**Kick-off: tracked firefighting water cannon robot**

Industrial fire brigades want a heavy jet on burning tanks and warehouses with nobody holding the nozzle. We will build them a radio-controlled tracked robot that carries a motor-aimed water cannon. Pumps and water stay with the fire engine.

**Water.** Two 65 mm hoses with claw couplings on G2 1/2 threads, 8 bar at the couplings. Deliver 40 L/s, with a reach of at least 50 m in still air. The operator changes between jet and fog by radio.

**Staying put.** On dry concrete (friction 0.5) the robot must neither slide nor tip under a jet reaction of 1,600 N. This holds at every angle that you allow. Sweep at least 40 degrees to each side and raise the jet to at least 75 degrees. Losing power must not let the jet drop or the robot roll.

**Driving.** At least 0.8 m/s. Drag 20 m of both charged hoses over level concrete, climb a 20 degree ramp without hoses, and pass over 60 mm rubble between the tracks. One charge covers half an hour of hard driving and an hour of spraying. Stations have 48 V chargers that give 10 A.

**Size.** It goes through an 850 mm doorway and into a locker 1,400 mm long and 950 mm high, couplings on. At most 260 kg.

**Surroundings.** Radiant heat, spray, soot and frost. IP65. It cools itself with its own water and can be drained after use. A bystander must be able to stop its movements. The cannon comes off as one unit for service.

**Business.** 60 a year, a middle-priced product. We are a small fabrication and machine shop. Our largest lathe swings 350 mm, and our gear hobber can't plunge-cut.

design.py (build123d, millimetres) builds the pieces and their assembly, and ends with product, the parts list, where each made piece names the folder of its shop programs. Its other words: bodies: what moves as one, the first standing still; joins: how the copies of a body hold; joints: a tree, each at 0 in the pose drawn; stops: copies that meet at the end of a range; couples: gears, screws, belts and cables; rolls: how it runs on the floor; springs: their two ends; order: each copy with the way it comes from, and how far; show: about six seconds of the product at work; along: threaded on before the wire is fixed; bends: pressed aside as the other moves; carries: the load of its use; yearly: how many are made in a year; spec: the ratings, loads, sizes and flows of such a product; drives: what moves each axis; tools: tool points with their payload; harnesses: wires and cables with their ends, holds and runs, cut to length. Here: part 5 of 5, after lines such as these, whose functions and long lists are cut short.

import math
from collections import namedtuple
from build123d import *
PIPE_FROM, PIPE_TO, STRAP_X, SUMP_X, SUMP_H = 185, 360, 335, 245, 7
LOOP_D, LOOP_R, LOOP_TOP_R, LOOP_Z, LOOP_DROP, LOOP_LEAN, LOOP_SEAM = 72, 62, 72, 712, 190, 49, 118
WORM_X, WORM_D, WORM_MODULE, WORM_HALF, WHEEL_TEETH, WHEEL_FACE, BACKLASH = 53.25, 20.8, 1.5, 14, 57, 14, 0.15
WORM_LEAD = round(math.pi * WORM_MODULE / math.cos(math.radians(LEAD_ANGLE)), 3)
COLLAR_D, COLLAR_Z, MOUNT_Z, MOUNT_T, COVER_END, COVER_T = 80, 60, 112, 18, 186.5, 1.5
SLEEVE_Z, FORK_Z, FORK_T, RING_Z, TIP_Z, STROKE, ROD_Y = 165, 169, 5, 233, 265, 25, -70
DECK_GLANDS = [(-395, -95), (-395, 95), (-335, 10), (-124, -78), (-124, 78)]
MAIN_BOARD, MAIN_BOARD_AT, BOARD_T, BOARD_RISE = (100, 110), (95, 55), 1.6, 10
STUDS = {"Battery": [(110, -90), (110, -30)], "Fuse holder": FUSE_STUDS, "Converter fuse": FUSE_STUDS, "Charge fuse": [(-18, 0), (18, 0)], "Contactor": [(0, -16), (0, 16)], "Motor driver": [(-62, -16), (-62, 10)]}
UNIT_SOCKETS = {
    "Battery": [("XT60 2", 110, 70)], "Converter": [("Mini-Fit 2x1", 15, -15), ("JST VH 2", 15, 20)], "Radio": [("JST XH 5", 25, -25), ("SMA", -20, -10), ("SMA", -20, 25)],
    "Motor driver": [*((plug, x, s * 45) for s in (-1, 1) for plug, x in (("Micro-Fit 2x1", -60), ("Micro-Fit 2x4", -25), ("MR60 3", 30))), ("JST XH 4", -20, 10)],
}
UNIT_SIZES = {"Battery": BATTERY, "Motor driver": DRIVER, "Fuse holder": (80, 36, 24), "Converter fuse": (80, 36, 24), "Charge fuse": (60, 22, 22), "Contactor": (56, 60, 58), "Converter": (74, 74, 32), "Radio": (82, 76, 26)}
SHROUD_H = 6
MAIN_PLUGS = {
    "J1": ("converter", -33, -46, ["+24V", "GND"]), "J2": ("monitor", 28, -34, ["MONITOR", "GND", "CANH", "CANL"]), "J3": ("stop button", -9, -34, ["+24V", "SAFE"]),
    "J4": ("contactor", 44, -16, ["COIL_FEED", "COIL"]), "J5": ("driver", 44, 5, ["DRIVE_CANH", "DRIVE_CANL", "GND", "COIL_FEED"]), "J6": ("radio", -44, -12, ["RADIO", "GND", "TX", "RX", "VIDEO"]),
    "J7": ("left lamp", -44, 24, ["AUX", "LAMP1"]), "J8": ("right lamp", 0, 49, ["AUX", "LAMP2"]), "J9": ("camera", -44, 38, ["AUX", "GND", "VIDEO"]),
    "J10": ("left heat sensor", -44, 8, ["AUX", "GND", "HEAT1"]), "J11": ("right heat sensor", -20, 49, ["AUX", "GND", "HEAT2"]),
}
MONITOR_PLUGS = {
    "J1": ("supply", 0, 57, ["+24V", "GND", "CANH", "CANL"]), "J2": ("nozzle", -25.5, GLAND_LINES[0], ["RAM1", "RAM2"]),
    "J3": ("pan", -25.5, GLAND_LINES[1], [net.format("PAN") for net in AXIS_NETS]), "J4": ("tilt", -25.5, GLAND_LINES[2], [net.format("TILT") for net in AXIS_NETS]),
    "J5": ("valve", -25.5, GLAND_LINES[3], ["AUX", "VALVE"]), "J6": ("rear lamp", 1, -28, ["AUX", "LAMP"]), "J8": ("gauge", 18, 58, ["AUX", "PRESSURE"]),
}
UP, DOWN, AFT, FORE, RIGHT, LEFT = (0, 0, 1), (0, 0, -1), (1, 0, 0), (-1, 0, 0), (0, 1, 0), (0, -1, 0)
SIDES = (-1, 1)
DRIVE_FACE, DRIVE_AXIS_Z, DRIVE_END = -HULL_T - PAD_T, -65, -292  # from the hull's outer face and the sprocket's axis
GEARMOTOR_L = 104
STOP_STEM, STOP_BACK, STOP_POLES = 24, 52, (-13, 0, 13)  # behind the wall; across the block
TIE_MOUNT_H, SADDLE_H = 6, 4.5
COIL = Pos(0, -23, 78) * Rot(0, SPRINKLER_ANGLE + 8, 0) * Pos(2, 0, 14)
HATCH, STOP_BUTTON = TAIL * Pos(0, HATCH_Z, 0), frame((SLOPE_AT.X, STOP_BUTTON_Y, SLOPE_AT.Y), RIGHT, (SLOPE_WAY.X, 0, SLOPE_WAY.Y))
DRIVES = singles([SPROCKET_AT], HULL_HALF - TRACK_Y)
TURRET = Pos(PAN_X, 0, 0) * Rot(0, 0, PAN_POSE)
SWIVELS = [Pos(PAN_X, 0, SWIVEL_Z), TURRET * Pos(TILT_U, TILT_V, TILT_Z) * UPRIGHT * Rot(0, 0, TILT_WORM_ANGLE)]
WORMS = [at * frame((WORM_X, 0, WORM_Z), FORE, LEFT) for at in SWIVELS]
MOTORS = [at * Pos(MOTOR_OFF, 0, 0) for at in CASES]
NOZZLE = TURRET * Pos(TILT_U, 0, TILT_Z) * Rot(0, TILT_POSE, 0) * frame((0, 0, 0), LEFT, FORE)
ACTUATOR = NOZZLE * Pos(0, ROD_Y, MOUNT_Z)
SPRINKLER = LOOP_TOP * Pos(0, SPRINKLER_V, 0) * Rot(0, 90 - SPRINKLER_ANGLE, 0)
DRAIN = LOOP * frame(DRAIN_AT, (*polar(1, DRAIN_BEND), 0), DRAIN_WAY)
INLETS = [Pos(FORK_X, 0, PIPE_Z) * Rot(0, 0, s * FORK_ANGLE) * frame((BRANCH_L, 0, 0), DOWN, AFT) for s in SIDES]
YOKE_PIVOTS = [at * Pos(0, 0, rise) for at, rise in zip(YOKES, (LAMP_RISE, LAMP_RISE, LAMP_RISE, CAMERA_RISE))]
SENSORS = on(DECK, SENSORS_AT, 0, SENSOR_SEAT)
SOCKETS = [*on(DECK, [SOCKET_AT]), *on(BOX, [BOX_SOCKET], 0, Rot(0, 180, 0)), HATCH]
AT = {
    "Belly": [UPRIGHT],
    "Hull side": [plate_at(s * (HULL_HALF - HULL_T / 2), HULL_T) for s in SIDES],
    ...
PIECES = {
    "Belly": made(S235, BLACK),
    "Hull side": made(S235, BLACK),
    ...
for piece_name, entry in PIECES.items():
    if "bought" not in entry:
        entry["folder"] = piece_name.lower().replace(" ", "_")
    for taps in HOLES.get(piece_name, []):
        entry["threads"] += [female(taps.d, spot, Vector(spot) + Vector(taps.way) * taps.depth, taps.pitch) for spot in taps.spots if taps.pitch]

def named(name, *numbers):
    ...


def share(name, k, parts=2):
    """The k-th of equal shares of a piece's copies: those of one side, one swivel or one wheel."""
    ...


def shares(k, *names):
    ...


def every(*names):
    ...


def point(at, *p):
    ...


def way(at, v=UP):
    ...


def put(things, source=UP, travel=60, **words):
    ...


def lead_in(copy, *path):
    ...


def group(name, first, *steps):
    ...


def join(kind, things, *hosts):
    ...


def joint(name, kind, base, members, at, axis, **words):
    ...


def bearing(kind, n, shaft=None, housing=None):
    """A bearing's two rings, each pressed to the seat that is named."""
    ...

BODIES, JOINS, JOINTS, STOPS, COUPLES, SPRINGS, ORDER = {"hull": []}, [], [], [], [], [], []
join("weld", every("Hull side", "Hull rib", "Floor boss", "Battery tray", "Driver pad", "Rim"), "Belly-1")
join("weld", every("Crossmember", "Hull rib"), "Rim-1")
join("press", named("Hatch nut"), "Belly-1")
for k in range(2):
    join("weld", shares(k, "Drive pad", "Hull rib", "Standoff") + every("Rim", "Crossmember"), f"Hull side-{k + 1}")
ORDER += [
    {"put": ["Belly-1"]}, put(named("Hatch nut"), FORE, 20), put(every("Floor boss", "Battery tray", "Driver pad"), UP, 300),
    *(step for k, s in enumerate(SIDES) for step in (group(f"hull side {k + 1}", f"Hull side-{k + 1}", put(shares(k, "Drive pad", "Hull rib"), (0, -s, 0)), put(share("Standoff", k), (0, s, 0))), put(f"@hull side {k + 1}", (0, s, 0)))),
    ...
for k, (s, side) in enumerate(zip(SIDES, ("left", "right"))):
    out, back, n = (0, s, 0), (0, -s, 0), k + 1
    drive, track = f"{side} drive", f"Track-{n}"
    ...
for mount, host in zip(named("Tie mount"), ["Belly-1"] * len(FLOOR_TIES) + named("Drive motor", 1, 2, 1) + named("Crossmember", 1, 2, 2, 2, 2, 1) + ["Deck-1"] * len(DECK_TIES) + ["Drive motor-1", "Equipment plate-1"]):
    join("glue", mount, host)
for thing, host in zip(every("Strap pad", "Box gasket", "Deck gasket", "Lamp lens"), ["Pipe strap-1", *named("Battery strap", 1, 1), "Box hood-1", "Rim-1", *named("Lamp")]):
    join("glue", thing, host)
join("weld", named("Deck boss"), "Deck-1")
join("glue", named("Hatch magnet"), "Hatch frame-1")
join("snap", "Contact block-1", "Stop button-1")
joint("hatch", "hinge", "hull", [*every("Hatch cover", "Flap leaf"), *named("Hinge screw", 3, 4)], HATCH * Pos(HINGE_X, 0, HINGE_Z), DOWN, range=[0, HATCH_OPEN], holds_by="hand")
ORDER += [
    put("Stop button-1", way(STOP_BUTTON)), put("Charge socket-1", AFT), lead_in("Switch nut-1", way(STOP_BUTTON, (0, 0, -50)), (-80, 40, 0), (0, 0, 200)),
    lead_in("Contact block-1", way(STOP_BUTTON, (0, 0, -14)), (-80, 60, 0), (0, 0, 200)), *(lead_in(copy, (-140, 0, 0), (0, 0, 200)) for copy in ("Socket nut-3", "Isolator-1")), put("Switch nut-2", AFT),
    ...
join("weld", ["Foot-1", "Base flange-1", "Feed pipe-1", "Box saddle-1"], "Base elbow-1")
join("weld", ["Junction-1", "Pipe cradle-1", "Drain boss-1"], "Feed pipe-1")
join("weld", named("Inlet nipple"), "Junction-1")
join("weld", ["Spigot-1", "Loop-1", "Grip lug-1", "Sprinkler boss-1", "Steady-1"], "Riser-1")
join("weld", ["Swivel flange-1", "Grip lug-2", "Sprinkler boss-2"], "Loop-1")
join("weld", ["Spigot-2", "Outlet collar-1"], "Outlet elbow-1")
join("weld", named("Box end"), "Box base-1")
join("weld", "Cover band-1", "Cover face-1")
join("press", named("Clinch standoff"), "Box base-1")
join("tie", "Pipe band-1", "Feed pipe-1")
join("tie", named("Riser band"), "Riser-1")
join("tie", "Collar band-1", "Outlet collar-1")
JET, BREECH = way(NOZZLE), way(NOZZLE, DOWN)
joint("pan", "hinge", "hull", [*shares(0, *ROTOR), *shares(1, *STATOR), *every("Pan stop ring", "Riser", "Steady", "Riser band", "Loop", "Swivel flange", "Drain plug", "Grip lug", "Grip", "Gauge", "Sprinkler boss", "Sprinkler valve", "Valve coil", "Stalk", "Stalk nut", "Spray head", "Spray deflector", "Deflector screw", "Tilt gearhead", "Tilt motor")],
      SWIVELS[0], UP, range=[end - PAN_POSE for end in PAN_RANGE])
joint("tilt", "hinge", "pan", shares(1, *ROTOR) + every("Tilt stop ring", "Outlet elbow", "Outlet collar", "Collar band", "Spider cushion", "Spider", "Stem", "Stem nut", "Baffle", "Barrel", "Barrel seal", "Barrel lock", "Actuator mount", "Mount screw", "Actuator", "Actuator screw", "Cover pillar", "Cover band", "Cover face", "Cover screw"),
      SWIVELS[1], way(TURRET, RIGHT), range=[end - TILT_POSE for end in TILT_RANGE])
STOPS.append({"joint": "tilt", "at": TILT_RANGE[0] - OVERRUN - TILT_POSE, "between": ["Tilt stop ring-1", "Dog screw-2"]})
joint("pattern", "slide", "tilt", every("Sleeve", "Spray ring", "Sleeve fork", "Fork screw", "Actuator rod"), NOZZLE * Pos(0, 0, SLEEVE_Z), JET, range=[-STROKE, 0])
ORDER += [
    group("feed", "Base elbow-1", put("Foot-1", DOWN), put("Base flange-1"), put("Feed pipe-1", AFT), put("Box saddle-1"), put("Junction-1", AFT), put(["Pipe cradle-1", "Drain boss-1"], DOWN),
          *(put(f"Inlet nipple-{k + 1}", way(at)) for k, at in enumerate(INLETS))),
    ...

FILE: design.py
for k, (axis, base, hand_end) in enumerate((("pan", "hull", "Handwheel-1"), ("tilt", "pan", "Override shaft-1"))):
    n, unit = k + 1, every(*(f"{axis.title()} {part}" for part in ("gearhead", "motor", "motor shaft")))
    top, bottom, near, far = way(SWIVELS[k]), way(SWIVELS[k], DOWN), way(WORMS[k]), way(WORMS[k], DOWN)
    spigot, housing, worm, gears = f"Spigot-{n}", f"Swivel housing-{n}", f"Worm-{n}", share("Spur gear", k)
    joint(f"{axis} worm", "hinge", base, [gears[0], hand_end, *shares(k, "Worm", "Worm bearing inner", "Worm key", "Set screw")], WORMS[k], near)
    joint(f"{axis} motor", "hinge", base, [gears[1], unit[2]], MOTORS[k], near)
    COUPLES += [{"follows": f"{axis} worm", "drive": axis, "ratio": WHEEL_TEETH * (-1) ** k, "between": [worm, f"Worm wheel-{n}"]}, {"follows": f"{axis} motor", "drive": f"{axis} worm", "ratio": -1, "between": gears[::-1]}]
    join("press", f"Spigot key-{n}", spigot)
    join("press", f"Worm key-{n}", worm)
    join("glue", f"Dog screw-{n}", housing)  # set a quarter turn off the notch's floor, in high-strength thread locker
    join("press", f"Lid seal-{n}", f"Gear lid-{n}")
    join("press", f"Seal liner-{n}", housing)
    ORDER += [
        group(f"{axis} rotor", f"@{axis} waterway", put(f"Dirt seal-{n}", bottom, 90), put(f"Swivel cap-{n}", bottom, 90), put(bearing("Swivel", 2 * n, spigot), bottom, 80), put(f"Spigot key-{n}", way(SWIVELS[k], AFT), 40),
              put(f"{axis.title()} stop ring-1", bottom, 70), put(f"Worm wheel-{n}", bottom, 70), put(bearing("Swivel", 2 * n - 1, spigot), bottom), put(f"Circlip-{n}", bottom), put(f"Water seal-{n}", bottom)),
        group(f"{axis} gearing", f"Gear case-{n}", put(unit, far), put(share("Case screw", k)[4:], near)),
        group(f"{axis} swivel", housing, put(f"Seal liner-{n}", bottom), put(f"@{axis} rotor", top, 90), put(share("Cap screw", k), top, 200),
              *(put(f"{name}-{n}", way(AT[name][k]), 25) for name in ("Dog screw", "Grease nipple")), put(f"Face seal-{n}", bottom),
              put(worm, near, 120, lead=WORM_LEAD, at=point(WORMS[k])), put(bearing("Worm", 2 * n - 1, worm), far), put(bearing("Worm", 2 * n, worm), near, 70), put(f"Worm cap-{n}", far), put(share("Worm cap screw", k), far),
              put(f"@{axis} gearing", near, 180), put(share("Case screw", k)[:4], near), lead_in(f"Worm key-{n}", way(WORMS[k], (4, 0, 0)), way(WORMS[k], (0, 0, 50))),
              *(put(copy, near) for copy in (*gears, f"Gear lid-{n}", f"Lid seal-{n}")), put(share("Lid screw", k), near)),
    ]
ORDER += [
    group("monitor", "@feed", put("Drain valve-1", DOWN), put("@pan swivel"), put(share("Flange screw", 0), DOWN, 160),  # on the bench, where a driver reaches these screws from below
          lead_in("@tilt swivel", way(SWIVELS[1], (0, 0, 4)), way(WORMS[1], (0, 0, -200))), put(share("Flange screw", 1), way(SWIVELS[1], DOWN), 120),
          *(step for k, hand_end in enumerate(("Handwheel-1", "Override shaft-1")) for step in (put(hand_end, way(WORMS[k]), 90), put(f"Set screw-{k + 1}", way(WORMS[k], AFT), 10)))),
    put("@monitor", UP, 250), *(lead_in(screw, (0, 0, 44), (70, s * 60, 0), (0, s * 120, 0)) for screw, s in zip(named("Clamp screw"), SIDES)),
    put("@pipe strap", UP, 250), put(named("Strap screw"), UP, 250), {"put": ["Pipe band-1"], "in_place": "tied"},
    group("spindle", "Spider-1", put("Stem-1", JET), put("Stem nut-1", BREECH)), put("Spider cushion-1", JET), put("@spindle", JET),
    group("actuator", "Actuator mount-1", put(every("Actuator", "Actuator rod"), BREECH, 70), put(named("Actuator screw"), JET)), put("@actuator", JET, 240),
    group("barrel", "Barrel-1", put("Barrel seal-1", BREECH), put("Barrel seal-2", JET)), put("@barrel", JET, 170), put(every("Barrel lock", "Mount screw"), way(NOZZLE, AFT), 30), put("Baffle-1", JET),
    group("sleeve", "Sleeve-1", put("Sleeve fork-1", way(NOZZLE, LEFT))), put("@sleeve", JET, 100), put("Fork screw-1", JET, 110),
    put(named("Cover pillar"), JET, 150), group("nozzle cover", "Cover band-1", put("Cover face-1", JET)), put("@nozzle cover", JET, 150), put(named("Cover screw"), JET, 150), put("Spray ring-1", JET),
    put("Gauge-1"), put("Grip-1", way(TURRET, LEFT)), put("Grip-2", way(TURRET, RIGHT)), put("Drain plug-1", way(DRAIN), 20),
    put(every("Sprinkler valve", "Valve coil"), way(SPRINKLER)), group("stalk", "Stalk-1", put("Stalk nut-1", way(SPRINKLER, DOWN), 30)), put("@stalk", way(SPRINKLER)), put("Spray head-1"), put("Spray deflector-1"), put("Deflector screw-1"), {"put": every("Riser band", "Collar band"), "in_place": "tied"},
    put("Lamp bracket-3"), put(named("Bracket screw", 5, 6)), put(["Lamp-3", "Lamp lens-3"]), put("Yoke screw-5", RIGHT), put("Yoke screw-6", LEFT),
    group("box", "Box base-1", put(named("Box end"), UP, 80), put(named("Clinch standoff"), DOWN), put([*named("Box gland")[:3], *named("Motor gland")], FORE), put(named("Thin nut")[:5], AFT, 15), put("Box gland-4", AFT), put("Thin nut-6", FORE, 15),
          put("Panel socket-2", DOWN), put("Socket nut-2", UP, 80), put(named("Box pillar"), UP, 80), put(named("Pillar washer", 1, 2), DOWN), put(named("Pillar screw", 1, 2), DOWN)),
    lead_in("@box", (0, 0, 3), (30, 0, 0), (0, 0, 100)), put(named("Sealing washer")[-2:], UP, 90), put(named("Saddle screw"), UP, 90), put("Monitor board-1", UP, 90), put(share("Board screw", 1), UP, 90),
    group("hood", "Box hood-1", put("Box antenna-1"), put("Thin nut-11", DOWN, 80), put("Box gasket-1", DOWN, 80)), put("@hood", UP, 80), put(named("Pillar washer", 3, 4)), put(named("Pillar screw", 3, 4)),
    put("Angled plug-1"), put("Angled plug-2", DOWN, 20),
    *(put(shares(k, *names), way(at)) for k, at in enumerate(INLETS) for names in (("Check valve nut", "Check valve"), ("Coupling",))),
    *(put(shares(k, "Hose claw", "Hose tail", "Hose guard", "Hose end"), way(at), turn={"at": point(at), "axis": way(at), "angle": 60 * s}) for k, (s, at) in enumerate(zip(SIDES, INLETS))),
]

# ---- Wiring
# 48 V, 50 A (100 A for seconds): battery, 80 A fuse, isolator, contactor, motor driver, in 10 mm2 silicone wire.
#   The driver gives each track motor its three phases and its brake current, and reads its Hall sensors and encoder.
# 58 V, 10 A from the charger: two-pole socket under the hatch, 15 A fuse, the battery's one-way charge port, in 2.5 mm2 wire.
# 24 V, 9.5 A of the converter's 15: from the isolator over a 7.5 A fuse and the converter to the main board. Electronic fuses limit both branches that leave the hull,
#   so that a burnt cable can't pull down controller, radio and contactor; they hold their limits within 6% from -40 to 125 C:
#   AUX, 1.7 A, limit 2.5: camera, heat sensors, and the two front lamps on their switches;
#   MONITOR, 7 A with all axes starting, limit 8.3.
#   Radio (0.35 A) and contactor's coil (0.25 A) have a resettable fuse each.
# The stop button has three contacts. One breaks the rail of monitor, contactor's coil and driver's enable input; the others each break a brake's lead,
#   so that the springs close the brakes even while the motors feed the driver downhill.
# The monitor board has a bridge each for pan (2.9 A), tilt (2.1 A) and nozzle (1 A), switches valve (0.25 A) and rear lamp (0.75 A), and reads the gauge and both encoders.
#   The encoders are absolute: pan and tilt know their angles after a stop or a turn by hand, and halt short of their dogs.
#   They take 24 V over a resettable fuse; clock and data are RS-422 pairs, twisted and screened from the motor's two cores in the same jacket.
#   The tilt's low stop holds the robot against the jet up to 8.8 bar, with or without power. Over 8 bar the board warns the operator and lifts the nozzle further.
# 3.3 V, 0.5 A is made on each board. There are two CAN buses, each with its own controller and transceiver: the driver's stays inside the hull,
#   and the monitor's has a TVS array at both plugs and bears 32 V on either wire, so that the robot still drives with its trunk burnt through.
HARNESSES, MONITOR_AMPS = [], 7
COLOURS = ["red", "black", "white", "blue", "yellow", "green", "brown", "grey", "bare"]
FITTED_OUT, DECK_READY, BOX_READY = "Boss screw-6", "Yoke screw-4", "Board screw-8"


def end(copy, by, at, out, **words):
    return {"on": copy, "by": by, "at": at, "out": out, **words}


def stud(name, k, out, stacked=0):
    return end(f"{name}-1", "ring M6", point(AT[name][0], *STUDS[name][k], UNIT_SIZES[name][2] + 2 * stacked), out, row=UP)


def socket(name, k):
    plug, x, y = UNIT_SOCKETS[name][k]
    return end(f"{name}-1", plug, point(AT[name][0], x, y, UNIT_SIZES[name][2] + SHROUD_H), UP, row=AFT, keyed="by its label and its length")


def plug(board, ref, **words):
    return {"board": f"{board} board-1", "ref": ref, "keyed": "by its label and its length", **words}


def tie(n, rise):
    return {"tie": f"Tie mount-{n}", "at": point(AT["Tie mount"][n - 1], 0, 0, TIE_MOUNT_H + rise), "along": way(AT["Tie mount"][n - 1], AFT)}


def band(name, n, d, rise):
    return {"tie": f"{name}-{n}", "at": point(AT[name][n - 1], d / 2 + SADDLE_H + rise, 0, 2.5), "along": way(AT[name][n - 1])}


def gland(name, n):
    return {"by": f"{name}-{n}", "at": point(AT[name][n - 1], 0, 0, 7), "along": way(AT[name][n - 1])}


def clip(n):
    return {"by": f"Cable clip-{n}", "at": point(AT["Cable clip"][n - 1], 0, 0, 9.3), "along": AFT}


def wires(nets, size, amps):
    return [[net, f"a.{pin}", f"b.{pin}", f"{size} {colour}", amps if pin < 3 or "PHASE" in net else 0.1] for pin, (net, colour) in enumerate(zip(nets, COLOURS), 1)]


def cable(kind, d, nets, amps, start="a", to="b", **words):
    return {"kind": kind, "d": d, "from": start, "to": to, "cores": [[net, str(pin), str(pin), colour, amps if pin < 3 else 0.1] for pin, (net, colour) in enumerate(zip(nets, COLOURS), 1)], **words}


def harness(name, after, ends, holds, *runs, **contents):
    HARNESSES.append({"name": name, "after": after, "ends": ends if isinstance(ends, dict) else dict(zip("abcdef", ends)), "holds": holds, "runs": list(runs), **contents})


MAIN, MONITOR = ({ref: entry[3] for ref, entry in plugs.items()} for plugs in (MAIN_PLUGS, MONITOR_PLUGS))
HEAVY_RED, HEAVY_BLACK = "10 mm2 silicone red", "10 mm2 silicone black"
ISOLATOR = [end("Isolator-1", "ring M6", point(AT["Isolator"][0], s * 14, 0, -44), DOWN, row=FORE) for s in SIDES]
STOP_CONTACTS = [end("Contact block-1", "screw", point(STOP_BUTTON, x, 0, -STOP_BACK), way(STOP_BUTTON, DOWN), pitch=12, row=way(STOP_BUTTON, RIGHT)) for x in STOP_POLES]

harness("Battery plus", FITTED_OUT, [stud("Battery", 0, AFT), stud("Fuse holder", 0, FORE)], {}, ["a", 180, (-106, -92, 270), (-100, -95, 180), "b"], wires=[["BAT+", "a.1", "b.1", HEAVY_RED, 55]])
harness("Isolator loop", FITTED_OUT, [stud("Fuse holder", 1, AFT), *ISOLATOR, stud("Contactor", 0, AFT)], {"t1": tie(1, 5.5), "t2": tie(2, 5.5), "t3": tie(19, 3.5)},
        ["a", 160, (45, -114, 146), (110, -114, 140), "t3", 93, "t1"], ["d", 170, (150, -92, 168), (195, -88, 124), "t1"], ["t1", 168, "t2"],
        ["t2", 232, (475, -76, 135), (505, -74, 225), "b"], ["t2", 236, (470, -58, 130), (505, -46, 225), "c"],
        wires=[["FUSED", "a.1", "b.1", HEAVY_RED, 55], ["+48V", "c.1", "d.1", HEAVY_RED, 55]])
harness("Driver plus", FITTED_OUT, [stud("Contactor", 1, AFT), stud("Motor driver", 0, FORE)], {}, ["a", 155, (165, -42, 178), "b"], wires=[["DRIVE+", "a.1", "b.1", HEAVY_RED, 50]])
harness("Battery minus", FITTED_OUT, [stud("Battery", 1, AFT), stud("Motor driver", 1, FORE)], {"t1": tie(9, 3.5), "t2": tie(10, 3.5)},
        ["a", 61, "t1", 175, "t2", 255, (145, 8, 285), (185, 10, 180), "b"], wires=[["0V", "a.1", "b.1", HEAVY_BLACK, 50]])
harness("Fuse link", FITTED_OUT, [stud("Contactor", 0, FORE, 1), stud("Converter fuse", 0, FORE)], {}, ["a", 135, (35, -85, 184), (24, -48, 162), "b"], wires=[["+48V", "a.1", "b.1", HEAVY_RED, 5.5]])
harness("Converter feed", FITTED_OUT, [stud("Converter fuse", 1, AFT), socket("Converter", 0), stud("Battery", 1, RIGHT, 1)], {},
        ["a", 245, (138, -22, 170), (90, -22, 205), (-10, -33, 210), "b"], ["c", 215, (-125, 0, 296), (-70, -15, 260), (-32, -35, 215), "b"],
        wires=[["CONVERTER+", "a.1", "b.1", "1 mm2 red", 5.5], ["0V", "c.1", "b.2", "1 mm2 black", 5.5]])
harness("Board supply", FITTED_OUT, [socket("Converter", 1), plug("Main", "J1")], {}, ["a", 145, (-10, 2, 198), (45, 7, 190), "b"], wires=wires(MAIN["J1"], "AWG16", 9.5))
harness("Charging lead", FITTED_OUT, [end("Charge socket-1", "solder", point(SOCKETS[2], 0, 0, -14), FORE, pitch=7), socket("Battery", 0), stud("Charge fuse", 1, AFT), stud("Charge fuse", 0, FORE)], {f"t{n}": tie(n, 3.3) for n in (3, 4, 5)},
        ["a", 270, (480, 15, 190), (435, 110, 128), "t3", 216, "t4", 203, "t5", 335, (-95, 150, 160), (-118, 115, 310), (-138, 80, 335), "b"], ["t4", 130, (105, 152, 138), "c"], ["d", 310, (-80, 125, 175), (-112, 100, 305), (-135, 74, 335), "b"],
        wires=[[net, start, to, f"2.5 mm2 silicone {colour}", 10] for net, start, to, colour in (("CHARGER+", "a.1", "c.1", "red"), ("CHARGE+", "d.1", "b.1", "red"), ("CHARGE-", "a.2", "b.2", "black"))])
harness("Stop loop", FITTED_OUT, [plug("Main", "J3"), STOP_CONTACTS[0]], {"t1": tie(13, 3), "t2": tie(8, 3)},
        ["a", 320, (75, 0, 225), (20, -80, 265), (25, -112, 305), "t1", 278, (250, -165, 295), "t2", 172, "b"],
        wires=[[net, f"a.{pin}", f"b.{pin}", "AWG16 orange", 7.3] for pin, net in enumerate(MAIN["J3"], 1)])
harness("Contactor coil", FITTED_OUT, [plug("Main", "J4"), end("Contactor-1", "lead", point(AT["Contactor"][0], 28, 12, 22), AFT)], {}, ["a", 165, (148, 25, 170), (156, -45, 150), "b"], wires=wires(MAIN["J4"], "AWG22", 0.25))
harness("Driver bus", FITTED_OUT, [plug("Main", "J5"), socket("Motor driver", 6)], {}, {"via": ["a", 205, (160, 52, 180), (262, 14, 195), "b"], "cover": "twisted"}, wires=wires(MAIN["J5"], "AWG24", 0.1))
harness("Radio lead", FITTED_OUT, [plug("Main", "J6"), socket("Radio", 0)], {}, {"via": ["a", 125, (38, 44, 183), (-5, 48, 188), "b"], "cover": "twisted"}, wires=wires(MAIN["J6"], "AWG22", 0.35))

for k, (s, side) in enumerate(zip(SIDES, ("Left", "Right"))):
    inboard = (0, -s, 0)
    brake, encoder, motor = (end(f"{name}-{k + 1}", "lead", point(DRIVES[k], x, -s * up, DRIVE_AXIS_Z - r), inboard) for name, x, up, r in (("Drive brake", -250, 0, 43.5), ("Drive brake", -282, 0, 28), ("Drive motor", -139, 20, 55)))
    harness(f"{side} brake", FITTED_OUT, [brake, socket("Motor driver", 3 * k), STOP_CONTACTS[k + 1]], {"t1": tie(18, 2 + 3 * k), "t2": tie(8, 2 + 3 * k)},
            ["a", (135, 245)[k], (226, (-62, 0)[k], 255), "t1"], ["b", (180, 255)[k], (243, (-45, 10)[k], 245), "t1"], {"via": ["t1", 110, "t2", 165, "c"], "cover": "twisted"},
            wires=[[net, start, to, f"AWG20 {colour}", 0.5] for net, start, to, colour in (("RELEASE", "b.1", "c.1", "orange"), ("BRAKE+", "c.2", "a.1", "red"), ("BRAKE-", "a.2", "b.2", "black"))])
    harness(f"{side} encoder", FITTED_OUT, [encoder, socket("Motor driver", 3 * k + 1)], {}, ["a", 215, (200, s * 65, 232), (240, s * 38, 250), (276, s * 42, 222), "b"],
            cables=[cable("8x0.14 screened cable", 5.4, ["+5V", "SIGNAL GND", "HALL U", "HALL V", "HALL W", "A", "B", "MOTOR HEAT"], 0.1)])
    harness(f"{side} motor", FITTED_OUT, [motor, socket("Motor driver", 3 * k + 2)], {}, ["a", 95, (335, s * 53, 226), "b"], wires=wires(["PHASE U", "PHASE V", "PHASE W"], "AWG12 silicone", 24))
    antenna = ("Control antenna", "Video antenna")[k]
    harness(f"{antenna} lead", FITTED_OUT, [socket("Radio", k + 1), end(f"{antenna}-1", "SMA", point(AT[antenna][0], 0, 0, -14), DOWN)], {"t1": tie(11 + k, 1.5), "t2": tie(6 + k, 1.5)},
            ["a", (280, 245)[k], (-30, (-5, 120)[k], 270), "t1", (254, 232)[k], "t2", 330, (360, s * 95, 290), (400, s * 30, 290), (440, s * 60, 290), (430, s * 120, 305), "b"], cables=[{"kind": "coax RG316", "d": 2.5, "from": "a", "to": "b", "amps": 0.1}])

# The deck's six leads part from the hull's at one plug, which hangs beside the battery in a loop and comes up over the rim with the deck
DECK_LEADS = {"J2": (None, 0, MONITOR_AMPS), "J7": ("2x0.34 grey cable", 4.6, 0.75), "J8": ("2x0.34 grey cable", 4.6, 0.75), "J9": ("3x0.25 screened cable", 4.8, 0.2), "J10": ("3x0.25 cable", 4, 0.1), "J11": ("3x0.25 cable", 4, 0.1)}
DECK_PINS = [(ref, pin) for ref in DECK_LEADS for pin in range(1, len(MAIN[ref]) + 1)]
DECK_PLUG = {"by": "Mini-Fit 2x9", "at": (-215, 150, 170), "row": UP}


def deck_leads():
    """What runs from the deck plug to the ends that are named for the main board's connectors."""
    cores = {ref: [[net, str(DECK_PINS.index((ref, pin)) + 1), str(pin), colour, amps if pin < 3 else 0.1] for pin, (net, colour) in enumerate(zip(MAIN[ref], COLOURS), 1)] for ref, (_, _, amps) in DECK_LEADS.items()}
    return {"wires": [[net, f"a.{near}", f"J2.{far}", f"1 mm2 {colour}", amps] for net, near, far, colour, amps in cores["J2"]],
            "cables": [{"kind": kind, "d": d, "from": "a", "to": ref, "cores": cores[ref]} for ref, (kind, d, _) in DECK_LEADS.items() if kind]}


harness("Hull loom", FITTED_OUT, {"a": {**DECK_PLUG, "out": AFT, "mates": "Deck loom.a"}, **{ref: plug("Main", ref) for ref in DECK_LEADS}}, {"t": tie(14, 6.6)},
        {"via": ["a", 225, (-160, 150, 205), (-140, 150, 285), "t"], "cover": "braid"}, {"via": ["t", 350, (20, 125, 295), (105, 45, 240), "J2"], "cover": "twisted"},
        *(["t", length, (-10, 140, 295), (MAIN_BOARD_AT[0] + MAIN_PLUGS[ref][1] - 8, MAIN_BOARD_AT[1] + MAIN_PLUGS[ref][2] + 5, 215), ref] for ref, length in zip(list(DECK_LEADS)[1:], (275, 295, 270, 285, 290))), **deck_leads())

# Each unit on the deck brings its own lead, which gets its plug once it has passed the gland
UNIT_PLUGS = {}

for n, (name, ref, unit, aft, outside) in enumerate((
        *((f"{side} lamp", f"J{7 + k}", end(f"Lamp-{k + 1}", "lead", point(YOKE_PIVOTS[k], 9, 0, 2), AFT), 62, [118, (-404, s * 106, 408), (-425, s * 126, 394)]) for k, (s, side) in enumerate(zip(SIDES, ("Left", "Right")))),
        ("Camera", "J9", end("Camera-1", "lead", point(YOKE_PIVOTS[3], 58, 0, 18), AFT), 74, [105, (-348, 7, 412)]),
        *((f"{side} sensor", f"J{10 + k}", end(f"Heat sensor-{k + 1}", "lead", point(SENSORS[k], 0, 0, -8), way(SENSORS[k], DOWN)), -57, [92, (-119, s * 87, 398), (-122, s * 108, 394)]) for k, (s, side) in enumerate(zip(SIDES, ("Left", "Right"))))), 1):
    pair = {"by": f"JST SM {len(MAIN[ref])}", "at": (DECK_GLANDS[n - 1][0] + aft, DECK_GLANDS[n - 1][1], 314), "row": RIGHT, "keyed": "by its label and its length"}
    UNIT_PLUGS[ref] = {**pair, "out": AFT if aft > 0 else FORE, "mates": f"{name} lead.a"}
    kind, d, amps = DECK_LEADS[ref]
    harness(f"{name} lead", DECK_READY, [{**pair, "out": FORE if aft > 0 else AFT, "mates": f"Deck loom.{ref}", "fitted_in_place": True}, unit], {"g": gland("Deck gland", n)}, ["a", abs(aft) + 15, "g", *outside, "b"], cables=[cable(kind, d, MAIN[ref], amps)])
harness("Deck loom", DECK_READY, {"a": {**DECK_PLUG, "out": FORE, "mates": "Hull loom.a"}, "J2": end("Panel socket-1", "solder", point(SOCKETS[0], 0, 0, -14), DOWN, pitch=4), **UNIT_PLUGS},
        {"t1": tie(15, 4.6), "t2": tie(16, 4.6), "t3": tie(17, 6.6)},
        {"via": ["a", 320, (-310, 152, 195), (-300, 155, 270), (-250, 150, 320), "t3"], "cover": "braid"}, ["t3", 61, "t2", 66, "t1"], {"via": ["t1", 195, (-270, -62, 340), (-340, -58, 322), "J2"], "cover": "twisted"},
        ["t1", 150, (-258, -80, 330), "J7"], ["t3", 120, (-262, 75, 338), "J8"], ["t3", 175, (-225, 62, 342), (-200, 30, 320), "J9"], ["t1", 105, (-232, -62, 335), "J10"], ["t3", 95, (-232, 75, 338), "J11"], **deck_leads())
harness("Monitor trunk", "Angled plug-2", [end(f"Panel socket-{n}", "M17 4", point(SOCKETS[n - 1], 30, 0, 17), way(SOCKETS[n - 1], AFT), drawn=f"Angled plug-{n}") for n in (1, 2)], {f"c{n}": clip(n) for n in (1, 2, 3, 4)},
        ["a", 525, (-276, -62, 403), (-154, -88, 450), (-71, -95, 455), (34, -98, 423), "c1", 242, "c2", 215, (430, -98, 381), (462, -42, 381), (425, 10, 381), "c4", 231, (335, 16, 380), (SUMP_X, 20, 380), "c3", 290, (100, 16, 390), (44, 62, 438), (72, 104, 484), "b"],
        cables=[cable("4x1.5 screened heavy rubber cable", 13.4, MAIN["J2"], MONITOR_AMPS)])  # its plugs have M18 x 1 rings

harness("Box inlet", BOX_READY, [end("Panel socket-2", "solder", point(SOCKETS[1], 0, 0, -14), UP, pitch=4), plug("Monitor", "J1")], {}, {"via": ["a", 100, (150, 110, 558), (178, 90, 563), "b"], "cover": "twisted"}, wires=wires(MONITOR["J1"], "1 mm2", MONITOR_AMPS))
harness("Box aerial", "Thin nut-11", [end("Box antenna-1", "lead", point(AT["Box antenna"][0], 0, 0, -14), DOWN), plug("Monitor", "J7", exit=LEFT)], {}, ["a", 170, (190, -28, 552), (160, 0, 555), (208, 20, 540), "b"],
        cables=[{"kind": "coax 1.13", "d": 1.13, "from": "a", "to": "b", "amps": 0.1}])
AXIS_CABLE = ("4x2x0.25 screened twisted-pair robot cable", 6)  # each pair in foil, with a drain wire
THROUGH_GLAND = {ref: plug("Monitor", ref, fitted_in_place=True) for ref in MONITOR}
harness("Rear lamp lead", BOX_READY, [THROUGH_GLAND["J6"], end("Lamp-3", "lead", point(YOKE_PIVOTS[2], 9, 0, 2), FORE)], {"g": gland("Box gland", 4)}, ["a", 65, "g", 120, "b"], cables=[cable("2x0.34 cable", 4.6, MONITOR["J6"], 0.75)])
harness("Pan motor lead", BOX_READY, [THROUGH_GLAND["J3"], end("Pan motor-1", "lead", point(MOTORS[0], 0, 0, -GEARMOTOR_L), RIGHT)], {"g": gland("Motor gland", 1)},
        ["a", 41, "g", 185, (72, 22, 527), (66, 55, 525), (76, 92, 550), "b"], cables=[cable(*AXIS_CABLE, MONITOR["J3"], 2.9)])
harness("Tilt motor loop", BOX_READY, [THROUGH_GLAND["J4"], end("Tilt motor-1", "lead", point(MOTORS[1], 0, -20.4, 8 - GEARMOTOR_L), way(TURRET, RIGHT))], {"g": gland("Motor gland", 2), "t": band("Riser band", 2, LOOP_D, 3.2)},
        ["a", 41, "g", 350, (50, 68, 505), (5, 92, 520), (5, 80, 600), (15, 75, 665), "t", 245, point(TURRET, -50, 160, 680), point(TURRET, -150, 170, 655), "b"], cables=[cable(*AXIS_CABLE, MONITOR["J4"], 2.1)])
harness("Turret loop", BOX_READY, [THROUGH_GLAND["J5"], end("Valve coil-1", "lead", point(SPRINKLER * COIL, 12, 0, 12), way(SPRINKLER * COIL, AFT)),
                                   THROUGH_GLAND["J8"], end("Gauge-1", "lead", point(AT["Gauge"][0], 20, 0, 15), way(TURRET, AFT))],
        {**{f"g{n}": gland("Box gland", n) for n in (2, 3)}, "t": band("Riser band", 1, LOOP_D, 3.8)},
        ["a", 42, "g2", 320, (50, 92, 500), (5, 108, 520), (0, 86, 595), "t", 175, point(TURRET, -8, 56, 673), point(TURRET, 30, 62, 680), point(TURRET, 75, 54, 705), "b"],
        ["c", 135, (185, 92, 562), (150, 98, 538), "g3", 325, (50, 112, 505), (0, 122, 525), (-6, 92, 595), "t", 225, point(TURRET, -6, 60, 668), point(TURRET, 40, 72, 682), point(TURRET, 62, 98, 735), "d"],
        cables=[cable("2x0.34 robot cable", 4.6, MONITOR["J5"], 0.25), cable("2x0.25 robot cable", 4.2, MONITOR["J8"], 0.02, "c", "d")])
harness("Nozzle loop", BOX_READY, [THROUGH_GLAND["J2"], end("Actuator-1", "lead", point(ACTUATOR, -22, 0, -18), way(NOZZLE, FORE))],
        {"g": gland("Box gland", 1), "t": band("Collar band", 1, COLLAR_D, 2.5)},
        ["a", 42, "g", 410, (55, -45, 510), (5, -72, 490), (-55, -62, 505), (-92, -10, 560), "t", 230, *(point(NOZZLE, x, y, 98) for x, y in ((8, 50), (-42, 20), (-52, -48))), "b"],
        cables=[cable("2x0.34 grey robot cable", 4.6, MONITOR["J2"], 1)])

product = {
    "name": "Tracked firefighting monitor robot",
    "yearly": 60,
    "pieces": PIECES, "bodies": BODIES, "joins": JOINS, "joints": JOINTS, "stops": STOPS, "couples": COUPLES, "springs": SPRINGS, "order": ORDER,
    "harnesses": HARNESSES,
    "bends": [[f"Track-{k + 1}", idler] for k in range(2) for idler in share("Idler", k)],  # the idlers take the rubber track along when it is tightened
    "rolls": {"along": FORE, "wheels": [["left wheel 4", "Road wheel-8"], ["right wheel 4", "Road wheel-22"]], "driven_by": "left wheel 4"},
    "drives": [
        *({"joint": f"{side} drive", "by": shares(k, "Drive gearbox", "Drive output"), "rated": 70, "peak": 140, "speed": 720, "brake": True} for k, side in enumerate(("left", "right"))),
        # the worms lock themselves and pass 40% of the motors' power; the bridges' current limits set the peaks
        {"joint": "pan", "by": ["Pan gearhead-1", "Pan motor shaft-1"], "rated": 49, "peak": 49, "speed": 24},
        {"joint": "tilt", "by": ["Tilt gearhead-1", "Tilt motor shaft-1"], "rated": 58, "peak": 73, "speed": 12},
        {"joint": "pattern", "by": ["Actuator-1", "Actuator rod-1"], "rated": 400, "peak": 600, "speed": 5},
    ],
    "tools": [{"on": "Sleeve-1", "at": point(NOZZLE, 0, 0, TIP_Z), "payload_kg": 0}],
    "carries": [{"on": ["Barrel-1"], "newtons": 1600, "way": BREECH}],  # the jet's reaction at 40 L/s if all 8 bar reached the nozzle; on the low stop it pushes back with 1400 N against 1500 N of grip at a friction of 0.5, and rears with 360 N m against the weight's 830
    "show": [
        {"move": {"left drive": 360, "right drive": 360}, "seconds": 1.5},
        {"move": {"pan": 70, "tilt": 40}, "seconds": 2},
        {"move": {"pattern": -STROKE}, "light": True, "seconds": 0.8},
        {"move": {"pan": 20, "tilt": -3}, "seconds": 1.5},
        {"move": {"pan": 0, "tilt": 0, "pattern": 0}, "seconds": 1},
    ],
    "spec": {
        "grams": 200000,
        "size": [None, 730, 850], "volts": 48, "watts": 2200, "ip": 65,
        "flows": [{"of": "water", "bar": 8, "in": point(at, 0, 0, 120), "out": point(NOZZLE, 0, 0, TIP_Z - 4), "bore": 8} for at in INLETS],  # bore: the width of the nozzle's ring gap
    },
}
